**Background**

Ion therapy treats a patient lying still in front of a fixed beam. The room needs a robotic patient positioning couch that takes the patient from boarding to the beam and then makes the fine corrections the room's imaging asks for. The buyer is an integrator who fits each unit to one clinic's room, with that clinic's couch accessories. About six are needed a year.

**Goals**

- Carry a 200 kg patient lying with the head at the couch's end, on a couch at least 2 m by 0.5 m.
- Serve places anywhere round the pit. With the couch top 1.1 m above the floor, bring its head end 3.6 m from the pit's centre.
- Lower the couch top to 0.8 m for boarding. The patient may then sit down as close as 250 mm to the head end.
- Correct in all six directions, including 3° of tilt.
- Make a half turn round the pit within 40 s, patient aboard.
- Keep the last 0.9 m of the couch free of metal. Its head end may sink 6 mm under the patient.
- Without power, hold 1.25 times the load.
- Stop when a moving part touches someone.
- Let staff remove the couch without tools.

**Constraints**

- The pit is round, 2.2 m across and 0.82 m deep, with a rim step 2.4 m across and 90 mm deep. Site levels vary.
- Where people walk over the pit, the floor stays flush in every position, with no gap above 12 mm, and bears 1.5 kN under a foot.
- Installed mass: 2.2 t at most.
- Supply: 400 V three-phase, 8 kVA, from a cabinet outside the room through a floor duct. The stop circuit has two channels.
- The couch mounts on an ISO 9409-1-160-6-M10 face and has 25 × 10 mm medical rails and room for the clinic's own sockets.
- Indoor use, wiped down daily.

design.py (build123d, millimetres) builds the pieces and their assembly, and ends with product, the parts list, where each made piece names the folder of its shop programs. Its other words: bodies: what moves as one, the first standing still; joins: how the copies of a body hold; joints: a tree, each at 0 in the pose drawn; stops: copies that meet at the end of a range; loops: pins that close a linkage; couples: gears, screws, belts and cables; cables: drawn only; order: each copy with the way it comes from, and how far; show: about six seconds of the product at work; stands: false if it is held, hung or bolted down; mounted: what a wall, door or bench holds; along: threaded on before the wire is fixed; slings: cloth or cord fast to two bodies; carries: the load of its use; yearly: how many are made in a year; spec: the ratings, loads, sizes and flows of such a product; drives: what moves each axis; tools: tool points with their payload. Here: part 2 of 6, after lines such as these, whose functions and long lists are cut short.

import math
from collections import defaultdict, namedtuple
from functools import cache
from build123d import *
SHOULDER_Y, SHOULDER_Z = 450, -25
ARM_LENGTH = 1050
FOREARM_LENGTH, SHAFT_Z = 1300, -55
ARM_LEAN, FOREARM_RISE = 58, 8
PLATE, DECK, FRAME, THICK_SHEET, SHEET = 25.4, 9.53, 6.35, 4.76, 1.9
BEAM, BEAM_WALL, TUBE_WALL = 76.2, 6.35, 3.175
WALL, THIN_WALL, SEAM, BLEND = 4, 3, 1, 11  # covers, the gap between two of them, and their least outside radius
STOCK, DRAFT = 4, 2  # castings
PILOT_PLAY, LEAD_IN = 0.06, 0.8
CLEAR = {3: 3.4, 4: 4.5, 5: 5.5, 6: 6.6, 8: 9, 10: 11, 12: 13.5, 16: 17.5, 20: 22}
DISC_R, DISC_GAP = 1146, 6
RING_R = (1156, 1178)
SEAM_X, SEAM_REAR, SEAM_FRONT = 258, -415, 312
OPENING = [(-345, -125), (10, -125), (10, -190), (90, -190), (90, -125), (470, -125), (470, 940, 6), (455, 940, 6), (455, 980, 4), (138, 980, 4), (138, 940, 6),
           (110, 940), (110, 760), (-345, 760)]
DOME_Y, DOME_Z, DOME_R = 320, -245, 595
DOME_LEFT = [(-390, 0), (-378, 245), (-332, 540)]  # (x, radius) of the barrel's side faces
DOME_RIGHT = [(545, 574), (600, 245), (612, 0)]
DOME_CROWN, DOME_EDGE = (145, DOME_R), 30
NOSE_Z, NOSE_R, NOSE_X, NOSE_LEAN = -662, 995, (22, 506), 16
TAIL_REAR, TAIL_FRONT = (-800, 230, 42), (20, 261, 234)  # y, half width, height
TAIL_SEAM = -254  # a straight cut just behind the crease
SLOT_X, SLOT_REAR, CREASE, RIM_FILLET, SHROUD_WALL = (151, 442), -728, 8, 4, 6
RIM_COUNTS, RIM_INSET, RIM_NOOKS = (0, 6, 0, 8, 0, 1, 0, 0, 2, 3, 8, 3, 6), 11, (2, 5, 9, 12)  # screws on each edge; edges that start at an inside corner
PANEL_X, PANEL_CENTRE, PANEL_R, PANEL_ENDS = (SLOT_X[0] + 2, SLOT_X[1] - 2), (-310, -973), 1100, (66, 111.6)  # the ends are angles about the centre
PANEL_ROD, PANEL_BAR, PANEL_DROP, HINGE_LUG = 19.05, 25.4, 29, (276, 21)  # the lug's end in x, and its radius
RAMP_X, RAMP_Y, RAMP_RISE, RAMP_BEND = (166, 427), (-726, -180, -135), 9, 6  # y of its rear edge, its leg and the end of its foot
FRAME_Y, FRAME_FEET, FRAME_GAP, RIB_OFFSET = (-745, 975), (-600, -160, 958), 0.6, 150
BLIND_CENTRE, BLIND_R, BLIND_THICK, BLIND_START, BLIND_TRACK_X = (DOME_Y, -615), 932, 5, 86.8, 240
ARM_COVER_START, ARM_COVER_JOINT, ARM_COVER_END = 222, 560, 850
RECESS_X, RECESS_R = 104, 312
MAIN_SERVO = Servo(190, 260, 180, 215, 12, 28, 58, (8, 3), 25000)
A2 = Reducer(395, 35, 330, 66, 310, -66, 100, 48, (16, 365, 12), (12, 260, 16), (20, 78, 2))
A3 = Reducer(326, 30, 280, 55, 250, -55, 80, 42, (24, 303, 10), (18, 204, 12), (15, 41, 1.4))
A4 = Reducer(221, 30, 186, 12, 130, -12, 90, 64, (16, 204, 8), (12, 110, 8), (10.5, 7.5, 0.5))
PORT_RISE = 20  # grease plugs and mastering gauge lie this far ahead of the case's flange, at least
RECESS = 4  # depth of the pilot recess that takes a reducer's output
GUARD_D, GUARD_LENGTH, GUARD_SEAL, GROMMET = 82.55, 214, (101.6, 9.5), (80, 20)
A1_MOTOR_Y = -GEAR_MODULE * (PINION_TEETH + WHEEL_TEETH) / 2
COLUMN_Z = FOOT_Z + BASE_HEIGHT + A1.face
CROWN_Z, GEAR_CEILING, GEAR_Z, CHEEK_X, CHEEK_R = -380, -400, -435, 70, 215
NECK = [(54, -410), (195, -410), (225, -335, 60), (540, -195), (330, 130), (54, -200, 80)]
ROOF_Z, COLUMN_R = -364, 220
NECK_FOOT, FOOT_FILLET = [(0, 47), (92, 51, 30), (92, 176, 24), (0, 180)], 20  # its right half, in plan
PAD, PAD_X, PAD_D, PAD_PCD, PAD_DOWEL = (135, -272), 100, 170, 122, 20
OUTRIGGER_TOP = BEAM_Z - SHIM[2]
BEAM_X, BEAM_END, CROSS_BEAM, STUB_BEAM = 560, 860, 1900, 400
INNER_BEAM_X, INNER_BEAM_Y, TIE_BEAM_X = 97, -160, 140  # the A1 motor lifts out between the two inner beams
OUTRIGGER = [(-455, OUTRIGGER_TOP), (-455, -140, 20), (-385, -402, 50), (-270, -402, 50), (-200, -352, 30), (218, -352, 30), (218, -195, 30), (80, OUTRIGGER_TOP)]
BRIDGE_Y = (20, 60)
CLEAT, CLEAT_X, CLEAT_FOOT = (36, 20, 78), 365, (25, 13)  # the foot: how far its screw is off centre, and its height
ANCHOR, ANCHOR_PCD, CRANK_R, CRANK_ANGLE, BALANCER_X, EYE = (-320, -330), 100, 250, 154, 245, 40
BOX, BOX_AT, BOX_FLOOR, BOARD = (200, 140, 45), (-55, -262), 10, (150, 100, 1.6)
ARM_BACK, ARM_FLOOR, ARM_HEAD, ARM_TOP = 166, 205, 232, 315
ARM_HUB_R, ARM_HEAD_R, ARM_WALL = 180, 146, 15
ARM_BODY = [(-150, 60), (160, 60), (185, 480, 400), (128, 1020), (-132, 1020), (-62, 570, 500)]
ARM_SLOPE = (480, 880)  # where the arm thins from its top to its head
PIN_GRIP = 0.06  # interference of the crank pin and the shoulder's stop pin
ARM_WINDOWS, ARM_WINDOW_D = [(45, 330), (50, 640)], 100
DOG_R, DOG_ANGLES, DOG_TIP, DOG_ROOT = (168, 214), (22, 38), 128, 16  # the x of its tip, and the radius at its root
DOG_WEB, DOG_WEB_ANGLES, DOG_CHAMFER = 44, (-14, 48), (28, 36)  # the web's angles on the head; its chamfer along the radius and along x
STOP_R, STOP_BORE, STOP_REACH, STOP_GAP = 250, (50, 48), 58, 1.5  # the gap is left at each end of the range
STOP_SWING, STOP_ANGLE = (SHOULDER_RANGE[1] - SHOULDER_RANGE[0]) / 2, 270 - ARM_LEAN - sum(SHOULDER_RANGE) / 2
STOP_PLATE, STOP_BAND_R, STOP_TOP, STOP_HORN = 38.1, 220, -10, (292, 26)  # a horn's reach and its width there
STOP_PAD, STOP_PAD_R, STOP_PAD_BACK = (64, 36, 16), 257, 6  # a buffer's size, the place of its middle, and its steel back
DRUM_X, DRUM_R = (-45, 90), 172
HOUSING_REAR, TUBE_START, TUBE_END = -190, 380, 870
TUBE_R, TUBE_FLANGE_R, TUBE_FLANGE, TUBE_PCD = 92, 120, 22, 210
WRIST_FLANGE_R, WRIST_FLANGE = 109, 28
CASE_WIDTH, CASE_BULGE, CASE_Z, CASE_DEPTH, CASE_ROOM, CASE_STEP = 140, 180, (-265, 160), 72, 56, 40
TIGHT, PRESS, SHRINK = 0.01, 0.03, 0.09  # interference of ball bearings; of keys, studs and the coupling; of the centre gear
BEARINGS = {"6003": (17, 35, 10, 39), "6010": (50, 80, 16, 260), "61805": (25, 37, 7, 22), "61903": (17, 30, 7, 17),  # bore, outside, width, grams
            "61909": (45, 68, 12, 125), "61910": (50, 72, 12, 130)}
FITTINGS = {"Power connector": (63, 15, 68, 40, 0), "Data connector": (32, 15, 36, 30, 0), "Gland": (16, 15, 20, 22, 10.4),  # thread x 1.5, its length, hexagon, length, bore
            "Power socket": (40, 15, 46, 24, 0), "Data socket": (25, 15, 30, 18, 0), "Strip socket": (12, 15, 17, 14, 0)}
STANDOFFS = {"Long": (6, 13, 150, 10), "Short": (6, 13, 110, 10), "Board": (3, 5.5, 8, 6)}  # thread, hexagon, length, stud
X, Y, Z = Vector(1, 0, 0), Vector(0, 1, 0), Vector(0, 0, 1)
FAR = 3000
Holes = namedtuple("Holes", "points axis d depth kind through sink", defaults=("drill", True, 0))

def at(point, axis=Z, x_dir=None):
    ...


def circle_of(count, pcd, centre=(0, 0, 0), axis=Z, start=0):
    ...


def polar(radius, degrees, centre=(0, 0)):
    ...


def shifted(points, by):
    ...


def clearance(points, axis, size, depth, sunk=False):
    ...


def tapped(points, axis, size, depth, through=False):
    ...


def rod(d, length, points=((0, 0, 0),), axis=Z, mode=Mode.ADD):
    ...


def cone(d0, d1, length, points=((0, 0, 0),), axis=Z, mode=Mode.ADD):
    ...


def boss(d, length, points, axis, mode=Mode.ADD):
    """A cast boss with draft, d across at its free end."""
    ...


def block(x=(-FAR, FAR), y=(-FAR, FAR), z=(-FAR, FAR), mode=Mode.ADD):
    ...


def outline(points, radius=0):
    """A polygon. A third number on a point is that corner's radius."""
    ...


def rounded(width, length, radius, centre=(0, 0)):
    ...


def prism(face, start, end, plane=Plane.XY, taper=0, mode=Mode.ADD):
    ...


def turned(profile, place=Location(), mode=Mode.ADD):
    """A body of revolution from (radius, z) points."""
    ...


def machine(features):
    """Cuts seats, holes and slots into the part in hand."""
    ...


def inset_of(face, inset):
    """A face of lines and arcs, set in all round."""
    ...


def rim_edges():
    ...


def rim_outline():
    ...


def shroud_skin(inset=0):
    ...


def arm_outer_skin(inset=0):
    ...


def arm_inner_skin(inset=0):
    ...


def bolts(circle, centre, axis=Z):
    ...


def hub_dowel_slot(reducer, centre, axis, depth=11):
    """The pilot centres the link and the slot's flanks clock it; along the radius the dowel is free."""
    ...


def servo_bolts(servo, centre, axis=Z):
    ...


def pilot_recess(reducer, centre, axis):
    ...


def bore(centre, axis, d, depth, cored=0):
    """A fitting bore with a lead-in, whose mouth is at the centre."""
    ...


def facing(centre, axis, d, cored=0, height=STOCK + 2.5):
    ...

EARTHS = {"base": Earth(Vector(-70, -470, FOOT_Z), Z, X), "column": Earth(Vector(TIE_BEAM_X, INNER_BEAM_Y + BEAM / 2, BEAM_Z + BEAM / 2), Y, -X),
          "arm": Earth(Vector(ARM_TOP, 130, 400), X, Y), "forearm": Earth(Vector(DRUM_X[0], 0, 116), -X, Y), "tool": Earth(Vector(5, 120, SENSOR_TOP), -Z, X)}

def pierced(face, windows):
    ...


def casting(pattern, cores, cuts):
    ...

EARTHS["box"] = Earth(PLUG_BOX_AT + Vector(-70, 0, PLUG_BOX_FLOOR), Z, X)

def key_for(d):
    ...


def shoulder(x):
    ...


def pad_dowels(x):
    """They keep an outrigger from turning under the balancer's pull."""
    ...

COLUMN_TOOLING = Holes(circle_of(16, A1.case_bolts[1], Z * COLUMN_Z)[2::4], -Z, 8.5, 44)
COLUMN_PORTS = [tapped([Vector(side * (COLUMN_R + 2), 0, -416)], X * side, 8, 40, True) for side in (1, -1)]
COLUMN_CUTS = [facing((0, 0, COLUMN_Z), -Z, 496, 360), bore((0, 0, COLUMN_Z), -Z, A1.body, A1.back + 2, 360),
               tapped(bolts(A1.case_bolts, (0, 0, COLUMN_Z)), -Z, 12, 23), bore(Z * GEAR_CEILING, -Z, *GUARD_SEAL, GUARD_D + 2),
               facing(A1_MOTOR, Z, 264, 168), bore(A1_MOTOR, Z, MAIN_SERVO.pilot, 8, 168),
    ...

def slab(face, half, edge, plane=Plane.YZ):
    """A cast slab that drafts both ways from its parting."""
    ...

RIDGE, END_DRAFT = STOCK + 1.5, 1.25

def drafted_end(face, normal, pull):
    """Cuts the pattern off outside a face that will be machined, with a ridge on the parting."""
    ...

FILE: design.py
def column_pattern():
    """The neck's broad foot stands on a roof 40 thick: 11 kN m at the shoulder give about 75 MPa in its fillet."""
    low, high, stool = COLUMN_Z - 10, ROOF_Z + 10, CROWN_Z + RIDGE
    with BuildPart() as part:
        turned([(0, low), (243, low), (243, -434, 6), (COLUMN_R + 2, -424, 6), (COLUMN_R - 2, high), (0, high)])
        turned([(0, -455), (128, -420, 6), (128, high), (0, high)], Pos(0, A1_MOTOR_Y, 0))
        drafted_end(Z * COLUMN_Z, -Z, X)
        drafted_end(Z * ROOF_Z, Z, X)
        split(bisect_by=Plane.YZ)
        prism(outline(NECK_FOOT), CROWN_Z, PAD[1])
        fillet(part.edges(Select.NEW).filter_by_position(Axis.X, 1, FAR), FOOT_FILLET)
        prism(outline([(-400, stool), (-22, stool, 20), (18, stool + 30), (-400, stool + 30)]), 0, 250, Plane.YZ, -END_DRAFT, Mode.SUBTRACT)  # down to the motor's seat
        mirror(about=Plane.YZ)
        add(slab(outline(NECK), CHEEK_X - 3, 14))
        for side in (1, -1):
            boss(2 * CHEEK_R, CHEEK_X + STOCK, [shoulder(0)], X * side)
            boss(PAD_D, PAD_X + STOCK, [(0, *PAD)], X * side)
    return part.part


def column_core():
    low = COLUMN_Z - 60
    with BuildPart() as part:
        turned([(0, low - 20), (186, low), (186, GEAR_CEILING, 24), (44, GEAR_CEILING), (44, ROOF_Z + 44), (0, ROOF_Z + 48)])
        turned([(0, GEAR_Z - 5), (40, GEAR_Z - 5), (60, -412), (86, -412), (86, CROWN_Z + 40), (0, CROWN_Z + 46)], Pos(0, A1_MOTOR_Y, 0))
    return part.part


def cheek_core():
    with BuildPart() as part:
        add(slab(outline([(72, ROOF_Z, 20), (190, ROOF_Z, 20), (215, -310, 40), (500, -180), (340, 95), (72, -210, 50)]), CHEEK_X - 26, 8))
        turned([(0, -115), (84, -115), (86, -45), (169, -45, 8), (169, 38), (161, 50), (161, CHEEK_X + STOCK), (159, 115), (0, 115)], at(shoulder(0), X))
        for side in (1, -1):
            boss(66, PAD_X + 35, [(0, *PAD)], X * side)
    return part.part


def make_column():
    return casting(column_pattern(), [column_core(), cheek_core()], COLUMN_CUTS + COLUMN_PORTS + [COLUMN_TOOLING])


# An outrigger lies in its own xy, which is the robot's yz.
BOX_SCREWS = [Vector(x, y, 0) for x in (-92, 92) for y in (-48, 48)]
ANCHOR_BOLTS = circle_of(6, ANCHOR_PCD, start=30)
OUTRIGGER_CUTS = [clearance(circle_of(6, PAD_PCD, (*PAD, PLATE)), Z, 12, PLATE), bore((*ANCHOR, PLATE), Z, 60, PLATE + 0.5, 50),
                  clearance(shifted(ANCHOR_BOLTS, Vector(*ANCHOR, PLATE)), Z, 10, PLATE), tapped(shifted(BOX_SCREWS, Vector(*BOX_AT, 0)), -Z, 5, 12),
                  Holes([Vector(p.Y, p.Z, PLATE) for p in pad_dowels(0)], Z, PAD_DOWEL + 0.03, PLATE, "ream"),
                  tapped([Vector(y, OUTRIGGER_TOP, PLATE / 2) for y in (SEAM_REAR, INNER_BEAM_Y)], Y, 12, 26),
                  tapped([Vector(y, OUTRIGGER_TOP, PLATE / 2) for y in BRIDGE_Y], Y, 6, 13)]


def outrigger_flat(stock=0):
    """The stock lies on the top edge, which is milled."""
    raised = [(y, z + stock) for y, z in (OUTRIGGER[-1], OUTRIGGER[0]) if stock]
    return pierced(outline(OUTRIGGER + raised), [(PAD, 70), (ANCHOR, 52), ((-300, -140), 70), ((-10, -170), 44)])


def make_outrigger():
    with BuildPart() as part:
        prism(outrigger_flat(), 0, PLATE)
        machine(OUTRIGGER_CUTS)
    return part.part


def stepped(steps, start=0, bore_steps=(), lead=0.5):
    """The profile of a turned piece from (diameter, length) steps outside and inside, with its end edges broken."""
    def side(rows, way):
        points, z = [], start
        for d, length in rows:
            points += [(d / 2, z), (d / 2, z + length)]
            z += length
        (r0, z0), (r1, z1) = points[0], points[-1]
        return [(r0 + way * lead, z0), (r0, z0 + lead), *points[1:-1], (r1, z1 - lead), (r1 + way * lead, z1)]

    outside = side(steps, -1)
    return outside + (side(bore_steps, 1)[::-1] if bore_steps else [(0, outside[-1][1]), (0, start)])


def turned_piece(profile, cuts=(), keyseats=()):
    with BuildPart() as part:
        turned(profile)
        machine(cuts)
        for d, z in keyseats:
            prism(keyseat_outline(d, z), d / 2 - key_for(d).depth, d, Plane.YZ, mode=Mode.SUBTRACT)
    return part.part


def keyseat_outline(d, z):
    return key_outline(z, key_for(d).width - PRESS, key_for(d).length)


def key_outline(z, width, length):
    with BuildSketch() as sketch:
        with Locations((0, z)):
            SlotOverall(length, width, rotation=90)
    return sketch.face()


ANCHOR_REACH, JOURNAL = BALANCER_X - EYE / 2 - PAD_X - PLATE, (EYE - 0.05, EYE + 0.3)
ANCHOR_SPIGOT = (60 - PILOT_PLAY, 12)
ANCHOR_PIN = stepped([ANCHOR_SPIGOT, (120, 16), (76, ANCHOR_REACH - 19), (50, 3), JOURNAL], -ANCHOR_SPIGOT[1], lead=1)
ANCHOR_PIN_CUTS = [clearance(shifted(ANCHOR_BOLTS, Z * 16), Z, 10, 16), tapped([Z * (ANCHOR_REACH + JOURNAL[1])], Z, 10, 24)]
ANCHOR_TIE = stepped([ANCHOR_SPIGOT, (120, 2 * PAD_X), ANCHOR_SPIGOT], -PAD_X - ANCHOR_SPIGOT[1], lead=1)
ANCHOR_TIE_CUTS = [tapped(shifted(ANCHOR_BOLTS, Z * (side * PAD_X)), Z * side, 10, 23) for side in (1, -1)]
CRANK, CRANK_SEAT, CRANK_BORE = polar(CRANK_R, CRANK_ANGLE), BALANCER_X - EYE / 2 - 6, (50, 40)
CRANK_SHANK, CRANK_BACK = CRANK_BORE[0] + PIN_GRIP, CRANK_SEAT - CRANK_BORE[1]
CRANK_PIN = stepped([(CRANK_SHANK, CRANK_BORE[1] - 1), (66, 6), JOURNAL], 1 - CRANK_BORE[1], lead=1)
CRANK_PIN_CUTS = [tapped([Z * (6 + JOURNAL[1])], Z, 10, 24), tapped([Z * (1 - CRANK_BORE[1])], -Z, 10, 24)]


def make_anchor_tie():
    """With the anchor pin it makes one beam through both outriggers, so that the balancer loads them in their own planes."""
    return turned_piece(ANCHOR_TIE, ANCHOR_TIE_CUTS)


def make_anchor_pin():
    return turned_piece(ANCHOR_PIN, ANCHOR_PIN_CUTS)


def make_crank_pin():
    """Pressed in, and drawn onto its collar by a screw from behind."""
    return turned_piece(CRANK_PIN, CRANK_PIN_CUTS)


SHOULDER_STOP, STOP_SHANK = polar(STOP_R, STOP_ANGLE), STOP_BORE[0] + PIN_GRIP
SHOULDER_STOP_PIN = stepped([(STOP_SHANK, STOP_BORE[1] + STOP_REACH)], -STOP_BORE[1], lead=1)


def make_shoulder_stop_pin():
    """Pressed in to the floor of its bore."""
    return turned_piece(SHOULDER_STOP_PIN)


# The stop plate lies in its own xy, which is the robot's yz about the shoulder. The probe that masters A2 goes through a hole in its band.
HORN, HORN_FACE = Rot(0, 0, STOP_SWING - 90), STOP_BORE[0] / 2 + STOP_GAP + STOP_PAD[2]
STOP_PADS = [Pos(0, 0, STOP_PLATE / 2) * Rot(0, turn, 0) * HORN * at((STOP_PAD_R, HORN_FACE, 0), -Y, X) for turn in (0, 180)]
STOP_PAD_SCREWS = [Vector(23, y, 0) for y in (-9, 9)]
STOP_PLATE_BOLTS = [p for p in bolts(A2.case_bolts, Z * STOP_PLATE) if p.Y < 0]
STOP_PLATE_CUTS = [clearance(STOP_PLATE_BOLTS, Z, 12, STOP_PLATE), Holes([Vector(0, -STOP_BAND_R, PORT_RISE)], -Y, 14, STOP_BAND_R - A2.body / 2),
                   *[tapped([(pad * Pos(p)).position for p in STOP_PAD_SCREWS], pad.z_axis.direction, 6, 16) for pad in STOP_PADS]]


def stop_plate_flat():
    reach, width = STOP_HORN
    root, tip, back = (tuple((HORN * Pos(x, HORN_FACE + y)).position)[:2] for x, y in ((A2.hub / 2, 0), (reach, 0), (reach, width)))
    with BuildSketch() as sketch:
        add(outline([root, (*tip, 3), (*back, 10), (STOP_BAND_R + 10, STOP_TOP, 10), (root[0], STOP_TOP)]))
        mirror(about=Plane.YZ)
        Circle(STOP_BAND_R)
        with Locations((0, STOP_TOP)):
            Rectangle(FAR, FAR, align=(Align.CENTER, Align.MIN), mode=Mode.SUBTRACT)
        fillet(sketch.vertices().sort_by_distance((0, -STOP_BAND_R, 0))[:2], 8)
        Circle(A2.body / 2 + 1.5, mode=Mode.SUBTRACT)
    return sketch.face()


def make_stop_plate():
    return flat_piece(stop_plate_flat(), STOP_PLATE, STOP_PLATE_CUTS)


OUTRIGGER_X = (-PAD_X - PLATE / 2, PAD_X + PLATE / 2)
BRIDGE_Z = OUTRIGGER_TOP + STANDOFFS["Short"][2]
BRIDGE_POSTS, GRIP_Z = [Vector(x, y, 0) for x in OUTRIGGER_X for y in BRIDGE_Y], BRIDGE_Z + (DECK - GROMMET[1]) / 2


def harness_bridge_flat():
    front = [(125, 8, 6), (125, 72, 6), (-125, 72, 6), (-125, 8, 6)]
    return pierced(outline(front + [(-52, 8, 6), (-52, -52, 48), (52, -52, 48), (52, 8, 6)]), [((0, 0), GROMMET[0])] + [(p, 7) for p in BRIDGE_POSTS])


def make_harness_bridge():
    """It grips the harness high under the dome, which leaves 640 mm of straight cable to take the twist of A1."""
    return flat_piece(harness_bridge_flat(), DECK)


BOARD_HOLES = [Vector(x, y, 0) for x in (-70, 0, 70) for y in (-45, 45)]
GLANDS = [Vector(x, BOX[1] / 2, 31) for x in (-54, -18, 18, 54)]
BOX_ROOM = (BOX[0] - 32, BOX[1] - 16, 8)
RESOLVER_BOX_CUTS = [clearance(shifted(BOX_SCREWS, Z * BOX[2]), Z, 5, BOX[2]), tapped(BOARD_HOLES, -Z, 3, BOX_FLOOR, True),
                     Holes(GLANDS, Y, 16.5, 8)]


def make_resolver_box():
    with BuildPart() as part:
        prism(rounded(*BOX[:2], 8), 0, BOX[2])
        prism(rounded(*BOX_ROOM), BOX_FLOOR, BOX[2], mode=Mode.SUBTRACT)
        machine(RESOLVER_BOX_CUTS)
    return part.part


def flat_piece(face, thickness, cuts=()):
    with BuildPart() as part:
        prism(face, 0, thickness)
        machine(cuts)
    return part.part


def box_lid_flat():
    return pierced(rounded(*BOX[:2], 8), [(p, CLEAR[5]) for p in BOX_SCREWS])


def make_box_lid():
    return flat_piece(box_lid_flat(), SHEET)


def make_resolver_board():
    return flat_piece(pierced(Face.make_rect(*BOARD[:2]), [(p, 3.2) for p in BOARD_HOLES]), BOARD[2])


# ================================================================ Carrier and floor disc
# A beam runs along its own x from 0, with its top at z = 0.
BEAM_START = SEAM_REAR + BEAM / 2
Beam = namedtuple("Beam", "length panel_screws hangers places more", defaults=((),))
BEAMS = {
    "Cross beam": Beam(CROSS_BEAM, [(CROSS_BEAM / 2 + x, y, 0) for x in (-880, -80, 470, 568, 880) for y in (-14, 14)],
                       [CROSS_BEAM / 2 + x for x in OUTRIGGER_X], [(-CROSS_BEAM / 2, SEAM_REAR, 0)]),
    "Long beam": Beam(BEAM_END - BEAM_START, [(x, 0, 0) for x in (90, 520, 900)], [], [(side * BEAM_X, BEAM_START, 90) for side in (-1, 1)]),
    "Tie beam": Beam(INNER_BEAM_Y - BEAM / 2 - BEAM_START, [], [], [(side * TIE_BEAM_X, BEAM_START, 90) for side in (-1, 1)]),
    "Inner beam": Beam(BEAM_X - BEAM / 2 - INNER_BEAM_X, [], [OUTRIGGER_X[1] - INNER_BEAM_X],
                       [(side * INNER_BEAM_X, INNER_BEAM_Y, 90 - 90 * side) for side in (-1, 1)],
                       [tapped([Vector(EARTHS["column"].point.X - INNER_BEAM_X, BEAM / 2, -BEAM / 2)], Y, 5, BEAM_WALL, True),
                        tapped([Vector(CLEAT_X + CLEAT_FOOT[0] - INNER_BEAM_X, 0, -BEAM)], -Z, 6, BEAM_WALL, True)]),
    "Stub beam": Beam(STUB_BEAM, [(x, y, 0) for x in (66, STUB_BEAM - 60) for y in (-14, 14)], [],
                      [(-BEAM_X - BEAM / 2, SEAM_FRONT, 180), (BEAM_X + BEAM / 2, SEAM_FRONT, 0), (BEAM / 2 - BEAM_X, 800, 0),
                       (SEAM_X, SEAM_REAR - BEAM / 2, -90), (-400, SEAM_REAR - BEAM / 2, -90)]),
}


def beam_places(beam):
    return [Pos(x, y, -DECK) * Rot(0, 0, turn) for x, y, turn in beam.places]


def beam_cuts(beam):
    cuts = [tapped([Vector(p) for p in beam.panel_screws], Z, 6, BEAM_WALL, True), Holes([X * x for x in beam.hangers], Z, 20, BEAM_WALL),
            clearance([Vector(x, 0, -BEAM) for x in beam.hangers], -Z, 12, BEAM_WALL), *beam.more]
    return [cut for cut in cuts if cut.points]


def box_beam(beam):
    with BuildPart() as part:
        with BuildSketch(Plane.YZ):
            with Locations((0, -BEAM / 2)):
                RectangleRounded(BEAM, BEAM, 2 * BEAM_WALL)
                RectangleRounded(BEAM - 2 * BEAM_WALL, BEAM - 2 * BEAM_WALL, BEAM_WALL, mode=Mode.SUBTRACT)
        extrude(amount=beam.length)
        machine(beam_cuts(beam))
    return part.part


def make_cross_beam():
    return box_beam(BEAMS["Cross beam"])


def make_long_beam():
    return box_beam(BEAMS["Long beam"])


def make_tie_beam():
    return box_beam(BEAMS["Tie beam"])


def make_inner_beam():
    return box_beam(BEAMS["Inner beam"])


def make_stub_beam():
    return box_beam(BEAMS["Stub beam"])


DECK_SCREWS = [(place * Pos(*p)).position + Z * DECK for beam in BEAMS.values() for place in beam_places(beam) for p in beam.panel_screws]
RIM_SCREWS = [edge @ ((k + 0.5) / count) + Z.cross(edge % ((k + 0.5) / count)) * RIM_INSET
              for edge, count in zip(rim_edges(), RIM_COUNTS) for k in range(count)]
WALL_X, WALL_FOOT = (SLOT_X[0] - DECK - FRAME, SLOT_X[1] + DECK), (28, 30, 1)  # the left face of each slot wall
WALL_SCREWS = [[Vector(x + FRAME / 2 + side * (FRAME + WALL_FOOT[0]) / 2, y, 0) for y in FRAME_FEET] for x, side in zip(WALL_X, (-1, 1))]
RAMP_SCREWS, CASSETTE_SCREWS = ([Vector(sum(SLOT_X) / 2 + x, y, 0) for x in (-104, 104)] for y in (RAMP_Y[2] - 12, 1006))
DISC_PANELS = {f"{row} {side} panel": (xs, ys) for side, xs in (("left", (-FAR, SEAM_X)), ("right", (SEAM_X, FAR)))
               for row, ys in (("Rear", (-FAR, SEAM_REAR)), ("Middle", (SEAM_REAR, SEAM_FRONT)), ("Front", (SEAM_FRONT, FAR)))}


def within(points, xs, ys, z=0):
    return [Vector(p.X, p.Y, z) for p in points if xs[0] < p.X < xs[1] and ys[0] < p.Y < ys[1]]


def disc_panel_flat(name):
    (x0, x1), (y0, y1) = DISC_PANELS[name]
    with BuildSketch() as sketch:
        Circle(DISC_R)
        add(outline(OPENING, 20), mode=Mode.SUBTRACT)
        with Locations(((x0 + x1) / 2, (y0 + y1) / 2)):
            Rectangle(x1 - x0 - DISC_GAP, y1 - y0 - DISC_GAP, mode=Mode.INTERSECT)
    return sketch.face()


def disc_panel_cuts(name):
    small = RIM_SCREWS + sum(WALL_SCREWS, []) + RAMP_SCREWS + CASSETTE_SCREWS
    return [clearance(within(DECK_SCREWS + EDGE_SCREWS, *DISC_PANELS[name], DECK), Z, 6, DECK, sunk=True), tapped(within(small, *DISC_PANELS[name], DECK), Z, 5, DECK, True)]


def disc_panel(name):
    return flat_piece(disc_panel_flat(name), DECK, disc_panel_cuts(name))


def make_rear_left_panel():
    return disc_panel("Rear left panel")


def make_middle_left_panel():
    return disc_panel("Middle left panel")


def make_front_left_panel():
    return disc_panel("Front left panel")


def make_rear_right_panel():
    return disc_panel("Rear right panel")


def make_middle_right_panel():
    return disc_panel("Middle right panel")


def make_front_right_panel():
    return disc_panel("Front right panel")


# The pit frame is levelled to the disc on its jack screws, and anchored and grouted on a step in the pit's rim.
# Its curb carries the edge ring all along, and keeps the room's screed out of the casters.
# The ledge ties the disc's panels together, and runs on sprung ball casters, which follow it by 1 each way and go solid under a footstep
LEDGE_R, LEDGE_SCREW_R, PIT_FRAME_R, CASTER_R = (1085, 1153), 1107, (1100, RING_R[1] + 2), 1130
CURB, CURB_R = (12.7, 50.8), sum(RING_R) / 2
PIT_FRAME_Z = -DECK - CURB[1]
QUARTERS, RING_STAGGER = [Rot(0, 0, 90 * k) for k in range(4)], 45  # the ring's quarters bridge the frame's joints
EDGE_SCREWS = circle_of(12, 2 * LEDGE_SCREW_R, start=15)
CASTERS, PIT_ANCHORS = (circle_of(16, 2 * CASTER_R, start=start) for start in (11.25, 8))
RING_SCREWS, CURB_SCREWS = ([Vector(polar(CURB_R, (1.5 + 29 * k + turn) % 90)) for k in range(4)] for turn in (0, RING_STAGGER))
PIT_JACKS = [Vector(polar(CASTER_R, turn)) for turn in (4, 45, 86)]
EDGE_RING_CUTS = [clearance(shifted(RING_SCREWS, Z * DECK), Z, 6, DECK, sunk=True)]
RING_CURB_CUTS = [tapped(shifted(CURB_SCREWS, Z * CURB[1]), Z, 6, 10)]
RIM_LEDGE_CUTS = [tapped(EDGE_SCREWS[:3], -Z, 6, DECK, True)]
PIT_FRAME_CUTS = [tapped(PIT_JACKS, -Z, 10, DECK, True), tapped(CASTERS[:4], -Z, 8, DECK, True), clearance(PIT_ANCHORS[:4], -Z, 10, DECK)]


def all_round(points, z=0):
    return [(quarter * Pos(p + Z * z)).position for quarter in QUARTERS for p in points]


def quarter_ring(inside, outside):
    with BuildSketch() as sketch:
        Circle(outside)
        Circle(inside, mode=Mode.SUBTRACT)
        Rectangle(FAR, FAR, align=Align.MIN, mode=Mode.INTERSECT)
    return sketch.face()


def make_edge_ring():
    return flat_piece(quarter_ring(*RING_R), DECK, EDGE_RING_CUTS)


def make_ring_curb():
    return flat_piece(quarter_ring(CURB_R - CURB[0] / 2, CURB_R + CURB[0] / 2), CURB[1], RING_CURB_CUTS)


def make_rim_ledge():
    return flat_piece(quarter_ring(*LEDGE_R), DECK, RIM_LEDGE_CUTS)

def make_pit_frame():
    return flat_piece(quarter_ring(*PIT_FRAME_R), DECK, PIT_FRAME_CUTS)


SHROUD_PARTS = {"Dome": ((-FAR, SLOT_X[0]), (TAIL_SEAM, FAR)), "Cheek cover": ((SLOT_X[1], FAR), (TAIL_SEAM, FAR)),
                "Tail cover": ((-FAR, FAR), (-FAR, TAIL_SEAM - SEAM / 2))}


def shroud_plan(name):
    (x0, x1), (y0, y1) = SHROUD_PARTS[name]
    with BuildSketch() as sketch:
        add(rim_outline())
        add(rounded(SLOT_X[1] - SLOT_X[0], FAR, 12, (sum(SLOT_X) / 2, SLOT_REAR + FAR / 2)), mode=Mode.SUBTRACT)
        add(outline([(x0, y0), (x1, y0), (x1, y1), (x0, y1)]), mode=Mode.INTERSECT)
    return sketch.face()


def shroud_cuts(name):
    return [Holes(within(RIM_SCREWS, *SHROUD_PARTS[name], SHROUD_WALL), Z, 6, SHROUD_WALL)]


@cache
def shroud_with_rim(inset=0):
    with BuildPart() as part:
        add(shroud_skin(inset))
        block(z=(-inset, SHROUD_WALL - inset))
        fillet(part.faces().filter_by(Plane.XY).sort_by(Axis.Z)[-1].inner_wires().edges(), RIM_FILLET + inset)
    return part.part


def shroud_part(name):
    with BuildPart() as part:
        add(shroud_with_rim())
        add(shroud_with_rim(SHROUD_WALL), mode=Mode.SUBTRACT)
        prism(shroud_plan(name), -1, 400, mode=Mode.INTERSECT)
        machine(shroud_cuts(name))
    return part.part


def make_dome():
    return shroud_part("Dome")


def make_cheek_cover():
    return shroud_part("Cheek cover")


def make_tail_cover():
    return shroud_part("Tail cover")


# The tail panel closes the slot behind the arm. Its front is hinged to the arm, and as that rises its rear is drawn up the ramp, guided in the slot walls.
PANEL_INSIDE, PANEL_BAR_ANGLE = (PANEL_X[0] + FRAME, PANEL_X[1] - FRAME), PANEL_ENDS[1] - 0.6
PANEL_HINGE = polar(PANEL_R - PANEL_DROP, PANEL_ENDS[0], PANEL_CENTRE)
PANEL_PIN = polar(PANEL_R - THICK_SHEET - PANEL_BAR / 2 - 0.05, PANEL_BAR_ANGLE, PANEL_CENTRE)
PANEL_UP, RAMP_WAY = Vector(0, *polar(1, PANEL_BAR_ANGLE)), Vector(0, *polar(1, RAMP_RISE))
PANEL_SCREWS = [Vector(x, *polar(PANEL_R, PANEL_BAR_ANGLE, PANEL_CENTRE)) for x in (PANEL_X[0] + 32, PANEL_X[1] - 32)]
GUIDE_SCREW, GUIDE_TRAVEL = (6.5, 25, 5, 9.5), (-8, 495)  # ISO 7379: shoulder, its length, thread, its length; its slot is too narrow for a finger
# The panel comes back at 29 mm/s at most and stops within 6 mm of a touch on its safety edge, which gives 15.
SAFETY_EDGE, SAFETY_EDGE_SCREWS = 25, [Vector(x, -PANEL_BAR / 2, 0) for x in (PANEL_X[0] + 56, PANEL_X[1] - 56)]  # its depth
EDGE_LEAD_X = PANEL_X[1] - 44
TAIL_PANEL_CUTS = [clearance(PANEL_SCREWS, PANEL_UP, 5, THICK_SHEET + 1)]
PANEL_ROD_CUTS = [tapped([X * x], X * side, 8, 15) for x, side in zip(PANEL_INSIDE, (-1, 1))]
PANEL_BAR_CUTS = [*[tapped([X * x], X * side, GUIDE_SCREW[2], 12) for x, side in zip(PANEL_INSIDE, (-1, 1))],
                  tapped([Vector(p.X, 0, PANEL_BAR / 2) for p in PANEL_SCREWS], Z, 5, 10), clearance(SAFETY_EDGE_SCREWS, -Y, 5, PANEL_BAR),
                  Holes([Vector(EDGE_LEAD_X, PANEL_BAR / 2, 0)], Y, 5.5, PANEL_BAR)]


def arc_band(inside, outside, angles, centre):
    first, last = angles
    with BuildSketch() as sketch:
        with BuildLine():
            inner, outer = [ThreePointArc(*[polar(radius, turn, centre) for turn in (first, (first + last) / 2, last)]) for radius in (inside, outside)]
            ends = [Line(inner @ end, outer @ end) for end in (0, 1)]
        make_face([inner.edge(), outer.edge(), *[end.edge() for end in ends]])
    return sketch.face()


def make_tail_panel():
    with BuildPart() as part:
        prism(arc_band(PANEL_R - THICK_SHEET, PANEL_R, PANEL_ENDS, PANEL_CENTRE), *PANEL_X, Plane.YZ)
        machine(TAIL_PANEL_CUTS)
    return part.part


# Cheeks, walls and rails lie in their own xy, which is the robot's yz
def panel_cheek_flat():
    front, crown, rear = (polar(PANEL_R - THICK_SHEET, turn, PANEL_CENTRE) for turn in (PANEL_ENDS[0], 90, PANEL_ENDS[1]))
    y, z = PANEL_HINGE
    with BuildSketch() as sketch:
        with BuildLine():
            ThreePointArc(front, crown, rear)
            Polyline(rear, polar(PANEL_R - THICK_SHEET - PANEL_BAR, PANEL_ENDS[1], PANEL_CENTRE), (PANEL_PIN[0], 10), (-100, 18), (y, z - 20), (y + 16, z - 12), (y + 21, z + 4), front)
        make_face()
    return sketch.face()


def panel_cheek_cuts(side):
    face = FRAME * (side > 0)
    return [clearance([Vector(*PANEL_HINGE, face)], Z * side, 8, FRAME, sunk=True), Holes([Vector(*PANEL_PIN, face)], Z * side, GUIDE_SCREW[0] + 0.03, FRAME, "ream")]


def make_right_panel_cheek():
    return flat_piece(panel_cheek_flat(), FRAME, panel_cheek_cuts(1))


def make_left_panel_cheek():
    return flat_piece(panel_cheek_flat(), FRAME, panel_cheek_cuts(-1))


def make_panel_rod():
    with BuildPart() as part:
        rod(PANEL_ROD, PANEL_INSIDE[1] - PANEL_INSIDE[0], [X * PANEL_INSIDE[0]], X)
        machine(PANEL_ROD_CUTS)
    return part.part


def make_panel_bar():
    with BuildPart() as part:
        prism(Face.make_rect(PANEL_BAR, PANEL_BAR), *PANEL_INSIDE, Plane.YZ)
        machine(PANEL_BAR_CUTS)
    return part.part


RAMP_TOP = (RAMP_Y[1] - RAMP_Y[0]) * math.tan(math.radians(RAMP_RISE))  # the inside corner between slope and leg


def make_tail_ramp():
    (rear, leg, toe), t = RAMP_Y, THICK_SHEET
    crest = RAMP_TOP + t * math.tan(math.radians(45 + RAMP_RISE / 2))
    side = [(rear, 0), (leg, RAMP_TOP, RAMP_BEND), (leg, 0, RAMP_BEND + t), (toe, 0), (toe, t), (leg + t, t, RAMP_BEND), (leg + t, crest, RAMP_BEND + t),
            polar(t, 90 + RAMP_RISE, (rear, 0))]
    with BuildPart() as part:
        prism(outline(side), *RAMP_X, Plane.YZ)
        rod(6, t, RAMP_SCREWS, mode=Mode.SUBTRACT)
    return part.part


def dome_inside(x):
    """The radius that the frame has under the dome's crown."""
    crown = Edge.make_three_point_arc(DOME_LEFT[2], DOME_CROWN, DOME_RIGHT[0])
    return crown.arc_center.Y + math.sqrt((crown.radius - SHROUD_WALL - FRAME_GAP) ** 2 - (x - crown.arc_center.X) ** 2)


def slot_wall_flat(right):
    """It bridges the opening in the disc and carries the shroud's edge along the slot. The left one arches over the A2 reducer."""
    (y0, _, z0), (y1, _, z1), under = TAIL_REAR, TAIL_FRONT, SHROUD_WALL + FRAME_GAP
    with BuildSketch() as sketch:
        with Locations((DOME_Y, NOSE_Z)):
            Circle(NOSE_R - under)
            Rectangle(FAR, FAR, align=Align.MIN, mode=Mode.INTERSECT)
        with Locations((DOME_Y, DOME_Z)):
            Circle(dome_inside(WALL_X[right] + FRAME * right))
        add(outline([(y0, 0), (y1, 0), (y1, z1 - under), (y0, z0 - under)]))
        add(outline([(FRAME_Y[0], 0), (FRAME_Y[1], 0), (FRAME_Y[1], FAR), (FRAME_Y[0], FAR)]), mode=Mode.INTERSECT)
        with Locations(polar(sum(GUIDE_TRAVEL) / 2, RAMP_RISE, PANEL_PIN)):
            SlotCenterToCenter(GUIDE_TRAVEL[1] - GUIDE_TRAVEL[0], GUIDE_SCREW[0] + 0.4, RAMP_RISE, mode=Mode.SUBTRACT)
        if not right:
            with Locations((SHOULDER_Y, SHOULDER_Z)):
                Circle(A2.body / 2 + 10, mode=Mode.SUBTRACT)
    return sketch.face()


def make_left_slot_wall():
    return flat_piece(slot_wall_flat(False), FRAME)


def make_right_slot_wall():
    return flat_piece(slot_wall_flat(True), FRAME)


def wall_foot_flat():
    return pierced(rounded(*WALL_FOOT), [((0, 0), 6.5)])


def make_wall_foot():
    return flat_piece(wall_foot_flat(), FRAME)


def blind_rail_flat():
    return arc_band(BLIND_R - 20, BLIND_R, (47, 89), BLIND_CENTRE)


def make_blind_rail():
    """The slats' ends run between it and the shroud's edge."""
    return flat_piece(blind_rail_flat(), DECK)


def dome_rib_flat():
    """In the robot's xz, from the left slot wall to the disc."""
    crown = [(x, DOME_Z + math.sqrt(dome_inside(x) ** 2 - (RIB_OFFSET + FRAME) ** 2)) for x in (WALL_X[0], -80, -295)]
    with BuildSketch() as sketch:
        with BuildLine():
            ThreePointArc(*crown)
            Polyline(crown[2], (-326, 240), (-364, 0), (-340, 0), (-328, 90), (-270, 215), (WALL_X[0], 260), crown[0])
        make_face()
    return sketch.face()


def make_dome_rib():
    return flat_piece(dome_rib_flat(), FRAME)


# ================================================================ Upper arm
def elbow(x):
    return Vector(x, 0, ARM_LENGTH)


ARM = Pos(0, SHOULDER_Y, SHOULDER_Z) * Rot(ARM_LEAN, 0, 0)
ARM_HINGE = tuple((ARM.inverse() * Pos(0, *PANEL_HINGE)).position)[1:]
HEEL_SCREWS = [Vector(ARM_TOP, -66, 300), Vector(ARM_TOP, -40, 425)]
# The hose sweeps over the arm's head, so the shell's three screws there sit in a bracket, whose posts stand beside the hose's holder
SHELL_BRACKET_X = ARM_HEAD + STANDOFFS["Long"][2]
ARM_DISC_X = SHELL_BRACKET_X + THICK_SHEET + WALL
ARM_DISC_POSTS = circle_of(3, 250, elbow(ARM_DISC_X), X, -23)
BRACKET_POSTS = [Vector(ARM_HEAD, y, z) for y, z in ((ARM_DISC_POSTS[0].Y, ARM_DISC_POSTS[0].Z), (-48, 930))]
ARM_LOW_POSTS = [Vector(429, y, 262) for y in (5, 125)]
ARM_INNER_POSTS = [Vector(ARM_BACK, y, z) for y, z in ((-30, 270), (125, 270), (50, 500), (130, 620), (-25, 790), (90, 790))]
CONDUIT_AT, CONDUIT_D, ARM_CLEAT = Vector(285, 45, 925), 64, Vector(ARM_TOP, 65, 272)
CONDUIT_SCREW, HOLDER_SCREWS = Vector(ARM_HEAD, CONDUIT_AT.Y - 65, CONDUIT_AT.Z), [CONDUIT_AT + Y * y for y in (-46, 46)]
# The harness parts at a bracket on the arm. Its sockets are slim enough to be drawn through the guard in A1
PLUG_BRACKET_X, PLUG_BRACKET_Y, PLUG_BRACKET_Z, BRACKET_BEND = 405, (-14, 100), (355, 400), 6
PLUG_BRACKET_SCREWS = [Vector(ARM_TOP, y, PLUG_BRACKET_Z[0] + 10) for y in (-2, 88)]
ARM_SOCKETS = {lead: (kind, Vector(x, y, PLUG_BRACKET_Z[1])) for lead, kind, x, y in (
    ("power", "Power", 354, 65), ("data", "Data", 354, 14), ("arm strip", "Strip", 390, 26), ("safety edge", "Strip", 390, 0))}
UPPER_ARM_CUTS = [pilot_recess(A2, X * (ARM_BACK + RECESS), -X), pilot_recess(A3, elbow(ARM_BACK + RECESS), -X),
                  facing(X * ARM_FLOOR, X, 290), facing(elbow(ARM_HEAD), X, 2 * ARM_HEAD_R + 4, 220), facing(elbow(ARM_FLOOR), X, 232, height=32),
                  facing((CRANK_SEAT, *CRANK), X, 96), bore((CRANK_SEAT, *CRANK), X, CRANK_BORE[0], CRANK_BORE[1] + 0.5), facing((CRANK_BACK, *CRANK), -X, 64, height=15),
                  clearance(bolts(A2.hub_bolts, X * ARM_FLOOR, X), X, 16, ARM_FLOOR - ARM_BACK),
                  clearance(bolts(A3.hub_bolts, elbow(ARM_FLOOR), X), X, 12, ARM_FLOOR - ARM_BACK),
                  tapped(BRACKET_POSTS + [Vector(ARM_TOP, p.Y, p.Z) for p in ARM_LOW_POSTS] + [CONDUIT_SCREW], X, 6, 13),
                  tapped(ARM_INNER_POSTS, -X, 5, ARM_WALL, True), tapped([EARTHS["arm"].point] + HEEL_SCREWS + PLUG_BRACKET_SCREWS, X, 5, ARM_WALL, True),
                  hub_dowel_slot(A2, X * (ARM_BACK + RECESS), X), hub_dowel_slot(A3, elbow(ARM_BACK + RECESS), X),
                  bore((ARM_BACK, *SHOULDER_STOP), -X, *STOP_BORE),
                  Holes([Vector(CRANK_SEAT + STOCK, *SHOULDER_STOP)], X, 11, 12),  # it vents the stop pin's bore, and takes a drift
                  Holes([Vector(HINGE_LUG[0], *ARM_HINGE)], X, 19.5, HINGE_LUG[0] - ARM_BACK, sink=21),
                  tapped([ARM_CLEAT + Y * CLEAT_FOOT[0]], X, 6, ARM_WALL, True)]
ARM_TOOLING = Holes([Vector(ARM_BACK, *polar(203, CRANK_ANGLE + 12))], -X, 8.5, CRANK_SEAT + STOCK - ARM_BACK)
HEAD_TOOLING = Holes([elbow(ARM_BACK) + Vector(0, *polar(160, 10))], -X, ARM_TOOLING.d, DOG_WEB)  # it holds the head down for milling


def arm_body(inset):
    thin = ARM_HEAD + STOCK
    side = outline([(0, -FAR), (ARM_TOP, -FAR), (ARM_TOP, ARM_SLOPE[0], 300), (thin - 1, ARM_SLOPE[1], 200), (thin - 1, FAR), (0, FAR)])
    with BuildPart() as part:
        prism(inset_of(outline(ARM_BODY), inset), ARM_BACK + inset, ARM_TOP + 5, Plane.YZ, DRAFT)
        prism(inset_of(side, inset), -400, 400, Plane.XZ, mode=Mode.INTERSECT)
        long_edges = [e for e in part.edges() if e.bounding_box().min.X > ARM_FLOOR and e.bounding_box().size.Z > 5]
        fillet(long_edges, 22 - inset)
    return part.part


def arm_back(z, inset=0):
    (y0, z0), (y1, z1, _) = ARM_BODY[0], ARM_BODY[-1]
    return y0 + (y1 - y0) * (z - z0) / (z1 - z0) + inset, z


def hinge_lug_outline(inset):
    """Round the tail panel's hinge, so that the panel's edge keeps its gap of 3, and down into the arm's back."""
    radius = HINGE_LUG[1]
    with BuildSketch() as sketch:
        with Locations(Pos(*ARM_HINGE) * Rot(0, 0, -66)):
            add(outline([(-radius, -radius, radius - 1), (150, -radius), (150, radius), (-radius, radius, radius - 1)]))
        add(outline([arm_back(0, inset), (FAR, 0), arm_back(ARM_LENGTH, inset)]), mode=Mode.SUBTRACT)
    return sketch.face()


def stop_dog():
    """Its flanks are radial. The web behind it is chamfered, so that the elbow's hose passes over it."""
    (inner, outer), (first, last), (lead, trail), (drop, run) = DOG_R, DOG_ANGLES, DOG_WEB_ANGLES, DOG_CHAMFER
    centre, root, beyond, slope = (0, ARM_LENGTH), ARM_HEAD_R - 10, outer + 20, math.tan(math.radians(DRAFT))
    web = [polar(root, lead, centre), polar(beyond + 20, first - 5, centre), polar(beyond + 20, last + 5, centre), polar(root, trail, centre)]
    dog = [polar(inner, first, centre), polar(beyond, first, centre), polar(beyond, last, centre), polar(inner, last, centre)]
    with BuildPart() as part:
        prism(outline(web), ARM_BACK, ARM_BACK + DOG_WEB, Plane.YZ, DRAFT)
        prism(outline(dog, 3), ARM_BACK, DOG_TIP, Plane.YZ, DRAFT)
        fillet(part.faces().filter_by(Plane.YZ).sort_by(Axis.X)[1].inner_wires().edges(), DOG_ROOT)
        turned([(0, -DOG_WEB), (outer - DOG_WEB * slope, -DOG_WEB), (outer, 0), (outer - (DOG_WEB - run) * slope, DOG_WEB - run, 8), (outer - drop, DOG_WEB, 12), (0, DOG_WEB)],
               at(elbow(ARM_BACK), X), Mode.INTERSECT)
    return part.part


def upper_arm_pattern():
    lugs = [Rot(0, 0, angle) * outline([(120, -85), (radius + 55, -46, 48), (radius + 55, 46, 48), (120, 85)])
            for radius, angle in ((CRANK_R, CRANK_ANGLE), (STOP_R, STOP_ANGLE))]
    with BuildPart() as part:
        add(arm_body(0))
        boss(2 * ARM_HUB_R, ARM_TOP - ARM_BACK - 30, [X * ARM_BACK], X)
        boss(2 * ARM_HEAD_R - 4, ARM_HEAD + STOCK - ARM_BACK, [elbow(ARM_BACK)], X)
        for lug in lugs:
            prism(lug, ARM_BACK, CRANK_SEAT + STOCK, Plane.YZ, DRAFT)
        prism(hinge_lug_outline(ARM_WALL), ARM_BACK, HINGE_LUG[0], Plane.YZ, DRAFT)
        add(stop_dog())
        for centre, radius in ((X * 0, 152), (elbow(0), 112)):
            turned([(0, ARM_FLOOR + STOCK), (radius, ARM_FLOOR + STOCK, 6), (radius + 6, ARM_TOP + 5), (0, ARM_TOP + 5)], at(centre, X), Mode.SUBTRACT)
    return part.part


def upper_arm_core():
    with BuildPart() as part:
        add(arm_body(ARM_WALL))
        block(z=(185, 900), mode=Mode.INTERSECT)
        for y, z in ARM_WINDOWS:
            boss(ARM_WINDOW_D, 60, [(ARM_BACK + 20, y, z)], -X)
    return part.part


def make_upper_arm():
    return casting(upper_arm_pattern(), [upper_arm_core()], UPPER_ARM_CUTS + [ARM_TOOLING, HEAD_TOOLING])


def shell_bracket_flat():
    """It lies in its own xy, which is the arm's yz."""
    front, top, rear, post = ((p.Y, p.Z) for p in ARM_DISC_POSTS + BRACKET_POSTS[1:])
    plate = inset_of(outline([front, top, rear, post]), -6.5)
    return pierced(plate, [(front, CLEAR[6]), (post, CLEAR[6]), ((0, ARM_LENGTH - 10), 80)])


SHELL_BRACKET_CUTS = [tapped([Vector(p.Y, p.Z, 0) for p in ARM_DISC_POSTS[1:]], -Z, 6, THICK_SHEET, True)]


def make_shell_bracket():
    return flat_piece(shell_bracket_flat(), THICK_SHEET, SHELL_BRACKET_CUTS)


def socket_hole(kind):
    return FITTINGS[f"{kind} socket"][0] + 0.5


def make_plug_bracket():
    (toe, face), t = PLUG_BRACKET_Z, THICK_SHEET
    side = [(ARM_TOP, toe), (ARM_TOP + t, toe), (ARM_TOP + t, face - t, BRACKET_BEND), (PLUG_BRACKET_X, face - t), (PLUG_BRACKET_X, face), (ARM_TOP, face, BRACKET_BEND + t)]
    with BuildPart() as part:
        prism(outline(side), *[-y for y in PLUG_BRACKET_Y], Plane.XZ)
        machine([Holes(PLUG_BRACKET_SCREWS, -X, 6, t), *[Holes([point], Z, socket_hole(kind), t) for kind, point in ARM_SOCKETS.values()]])
    return part.part


ARM_SHELL_CUTS = [Holes(ARM_DISC_POSTS + ARM_LOW_POSTS, X, 7, WALL)]
ARM_NOTCH = [(-200, 100), (-52, 100), (-52, ARM_COVER_JOINT, 12), (-200, ARM_COVER_JOINT)]


def make_outer_arm_shell():
    with BuildPart() as part:
        add(arm_outer_skin())
        add(arm_outer_skin(WALL), mode=Mode.SUBTRACT)
        block(z=(-FAR, ARM_COVER_START), mode=Mode.SUBTRACT)
        prism(outline(ARM_NOTCH), 0, 500, Plane.YZ, mode=Mode.SUBTRACT)
        machine(ARM_SHELL_CUTS)
    return part.part


def inner_arm_shell(start, end):
    posts = [p for p in ARM_INNER_POSTS if start < p.Z < end]
    with BuildPart() as part:
        add(arm_inner_skin())
        add(arm_inner_skin(THIN_WALL), mode=Mode.SUBTRACT)
        block(z=(start, end), mode=Mode.INTERSECT)
        rod(20, 7, posts, -X)
        screw_wells(posts, -X, 4)
    return part.part


def screw_wells(feet, axis, grip):
    """Holes for M5 screws through posts that stand on these feet; the heads bear grip above them."""
    rod(CLEAR[5], 200, feet, axis, Mode.SUBTRACT)
    rod(11, 200, shifted(feet, axis * grip), axis, Mode.SUBTRACT)


def make_lower_inner_shell():
    """Its front wall has a closed T-slot. The blind's runner enters by a quarter turn, and slides in it as the arm moves."""
    ends = (ARM_COVER_START + 4, ARM_COVER_JOINT - 10)
    with BuildPart() as track:
        add(arm_inner_skin(THIN_WALL / 2))
        add(arm_inner_skin(14), mode=Mode.SUBTRACT)
        block((BLIND_TRACK_X - 20, BLIND_TRACK_X + 20), (150, FAR), (ARM_COVER_START, ARM_COVER_JOINT - SEAM / 2), Mode.INTERSECT)
    with BuildPart() as room:
        add(arm_inner_skin(WALL))
        add(arm_inner_skin(11), mode=Mode.SUBTRACT)
        block((BLIND_TRACK_X - 16, BLIND_TRACK_X + 16), (150, FAR), ends, Mode.INTERSECT)
    with BuildPart() as slit:
        block((BLIND_TRACK_X - 3.5, BLIND_TRACK_X + 3.5), (150, 300), ends)
        add(arm_inner_skin(11), mode=Mode.SUBTRACT)
    with BuildPart() as part:
        add(inner_arm_shell(ARM_COVER_START, ARM_COVER_JOINT - SEAM / 2))
        add(track.part)
        add(room.part, mode=Mode.SUBTRACT)
        add(slit.part, mode=Mode.SUBTRACT)
        prism(outline(ARM_NOTCH[:2] + [(ARM_NOTCH[1][0], FAR), (ARM_NOTCH[0][0], FAR)]), 0, 500, Plane.YZ, mode=Mode.SUBTRACT)
    return part.part


def make_arm_heel():
    """It closes the back of the arm's cover beside the casting, down to the tail panel's hinge."""
    (left, right), (low, high), notch = (HINGE_LUG[0] + 2, PANEL_INSIDE[1] - 0.5), (265, ARM_COVER_JOINT - 4), ARM_NOTCH[1][0] - SEAM
    with BuildPart() as part:
        prism(outline([arm_back(low), arm_back(low, THIN_WALL), arm_back(high, THIN_WALL), arm_back(high)]), ARM_TOP - 10, right, Plane.YZ)
        prism(outline([arm_back(low), (notch, low), (notch, high - 10), arm_back(high - 10)]), right - THIN_WALL, right, Plane.YZ)
        prism(outline([arm_back(low), (-40, low), (-20, 445), arm_back(445)]), ARM_TOP, ARM_TOP + 6, Plane.YZ)
        prism(hinge_lug_outline(1), left, right, Plane.YZ)
        block(z=(0, low), mode=Mode.SUBTRACT)
        rod(PANEL_ROD + 1, right, [(0, *ARM_HINGE)], X, Mode.SUBTRACT)
        rod(CLEAR[5], 6, HEEL_SCREWS, X, Mode.SUBTRACT)
        rod(12, right, shifted(HEEL_SCREWS, X * 6), X, Mode.SUBTRACT)
    return part.part


def make_upper_inner_shell():
    return inner_arm_shell(ARM_COVER_JOINT, ARM_COVER_END)


# ================================================================ Forearm
def shaft_line(y, rise=0):
    return Vector(0, y, SHAFT_Z + rise)


def shell_posts(side):
    """Where the screw heads bear on a forearm shell: two on the housing, the others on the tube."""
    rows = [(RECESS_X, -140, -200), (RECESS_X, 230, SHAFT_Z)] if side > 0 else [(131, -140, -200), (129, 230, SHAFT_Z)]
    rows += [(119, 480, SHAFT_Z), (115.5, 690, SHAFT_Z)] + [(115, 810, SHAFT_Z)] * (side < 0)
    return [Vector(side * x, y, z) for x, y, z in rows]


def shell_feet(side):
    return shifted(shell_posts(side), X * (-side * THIN_WALL))


def shell_bosses(which, root):
    for side in (1, -1):
        for foot in shell_feet(side)[which]:
            boss(22, abs(foot.X) - root, [(side * root, foot.Y, foot.Z)], X * side)


def tube_bolts(y):
    return circle_of(12, TUBE_PCD, shaft_line(y), Y, 15)


def tube_dowels():
    return circle_of(2, TUBE_PCD, shaft_line(TUBE_START), Y)


CASE_SCREWS = [Vector(x, HOUSING_REAR, z) for x in (-59, 59) for z in (CASE_Z[0] + 11, CASE_Z[1] - 11)]
CASE_DOWELS = [Vector(x, HOUSING_REAR, z) for x, z in ((-79, SHAFT_Z + 54), (79, SHAFT_Z - 54))]
BEARING_SCREWS = circle_of(2, 84, shaft_line(HOUSING_REAR), Y, 90)
BRACKET_SCREWS = [Vector(DRUM_X[0], y, 150) for y in (-22, 22)]
HOUSING_TOOLING = Holes([Vector(10, y, z) for y, z in ((-145, 125), (-148, -140), (-70, -195))], X, 8.5, 20)
FOREARM_HOUSING_CUTS = [
    facing(X * DRUM_X[1], X, 2 * DRUM_R + 4, 260), bore(X * DRUM_X[1], X, A3.body, 34, 260), tapped(bolts(A3.case_bolts, X * DRUM_X[1], X), X, 10, 23),
    facing(X * DRUM_X[0], -X, 256, 168), bore(X * DRUM_X[0], -X, MAIN_SERVO.pilot, 6, 168), facing((DRUM_X[0], 0, 152), -X, 104),
    tapped(servo_bolts(MAIN_SERVO, X * DRUM_X[0], X), -X, 12, 18, True), tapped(BRACKET_SCREWS, -X, 6, 14), tapped([EARTHS["forearm"].point], -X, 5, 11),
    facing(shaft_line(HOUSING_REAR), -Y, 460, 56), bore(shaft_line(HOUSING_REAR), -Y, BEARINGS["61910"][1] - TIGHT, 12, 56), tapped(CASE_SCREWS, -Y, 8, 22, True),
    Holes(CASE_DOWELS, -Y, 8, 10, "ream", False), tapped(BEARING_SCREWS, -Y, 5, 11),
    facing(shaft_line(TUBE_START), Y, 2 * TUBE_FLANGE_R + 10, 140), tapped(tube_bolts(TUBE_START), Y, 10, 30, True), Holes(tube_dowels(), Y, 8, 10, "ream", False),
    *[tapped(shell_feet(side)[:2], X * side, 5, 12) for side in (1, -1)]]
ON_SHAFTS = at(shaft_line(0), Y)


def forearm_housing_pattern():
    rear, front = HOUSING_REAR - RIDGE, TUBE_START + 10
    low, high = CASE_Z[0] - 2, CASE_Z[1] + 2
    with BuildPart() as part:
        boss(2 * DRUM_R - 4, DRUM_X[1] + STOCK, [X * 0], X)
        cone(2 * DRUM_R - 4 + 2 * (DRUM_X[1] + STOCK) * math.tan(math.radians(DRAFT)), 2 * DRUM_R - 2, STOCK - DRUM_X[0], [X * 0], -X)
        add(slab(outline([(rear, low), (rear + 28, low), (rear + 28, high), (rear, high)]), CASE_WIDTH / 2, 0))
        add(slab(rounded(28, 204, 4, (rear + 14, SHAFT_Z)), CASE_BULGE / 2, 0))
        add(slab(outline([(-180, -255), (-120, -235), (130, -150), (250, -120), (250, 10), (90, 130), (-180, 150)]), 10, 4))
        add(slab(outline([(-180, -95), (-143, -95), (-143, 95), (-180, 95)]), CASE_WIDTH / 2, 0))
        turned([(0, 105), (44, 105), (88, 180, 60), (88, front - 41, 5), (TUBE_FLANGE_R, front - 32, 3), (TUBE_FLANGE_R, front), (0, front)], ON_SHAFTS)
        shell_bosses(slice(2), 0)
        drafted_end(shaft_line(TUBE_START), Y, X)
    return part.part


def forearm_housing_core():
    with BuildPart() as part:
        turned([(0, HOUSING_REAR - 54), (30, HOUSING_REAR - 50), (30, 135), (74, 205, 40), (74, TUBE_START + 50), (0, TUBE_START + 56)], ON_SHAFTS)
        turned([(0, DRUM_X[0] - 45), (83, DRUM_X[0] - 45), (85, DRUM_X[0] + 17), (150, DRUM_X[0] + 17, 12), (150, 45, 10), (136, 62), (136, DRUM_X[1]),
                (133, DRUM_X[1] + 50), (0, DRUM_X[1] + 50)], at(X * 0, X))
    return part.part


def make_forearm_housing():
    return casting(forearm_housing_pattern(), [forearm_housing_core()], FOREARM_HOUSING_CUTS + [HOUSING_TOOLING])


FOREARM_TUBE_CUTS = [facing(shaft_line(TUBE_START), -Y, 2 * TUBE_FLANGE_R + 10, 150), clearance(tube_bolts(TUBE_START), -Y, 10, TUBE_FLANGE),
                     Holes(tube_dowels(), -Y, 8.03, 11, "ream", False),
                     facing(shaft_line(TUBE_END), Y, 2 * WRIST_FLANGE_R + 1, 150), bore(shaft_line(TUBE_END), Y, A4.body, A4.back + 1, 150),
                     clearance(bolts(A4.case_bolts, shaft_line(TUBE_END), Y), Y, 8, WRIST_FLANGE),
                     *[tapped(shell_feet(side)[2:], X * side, 5, 12) for side in (1, -1)]]
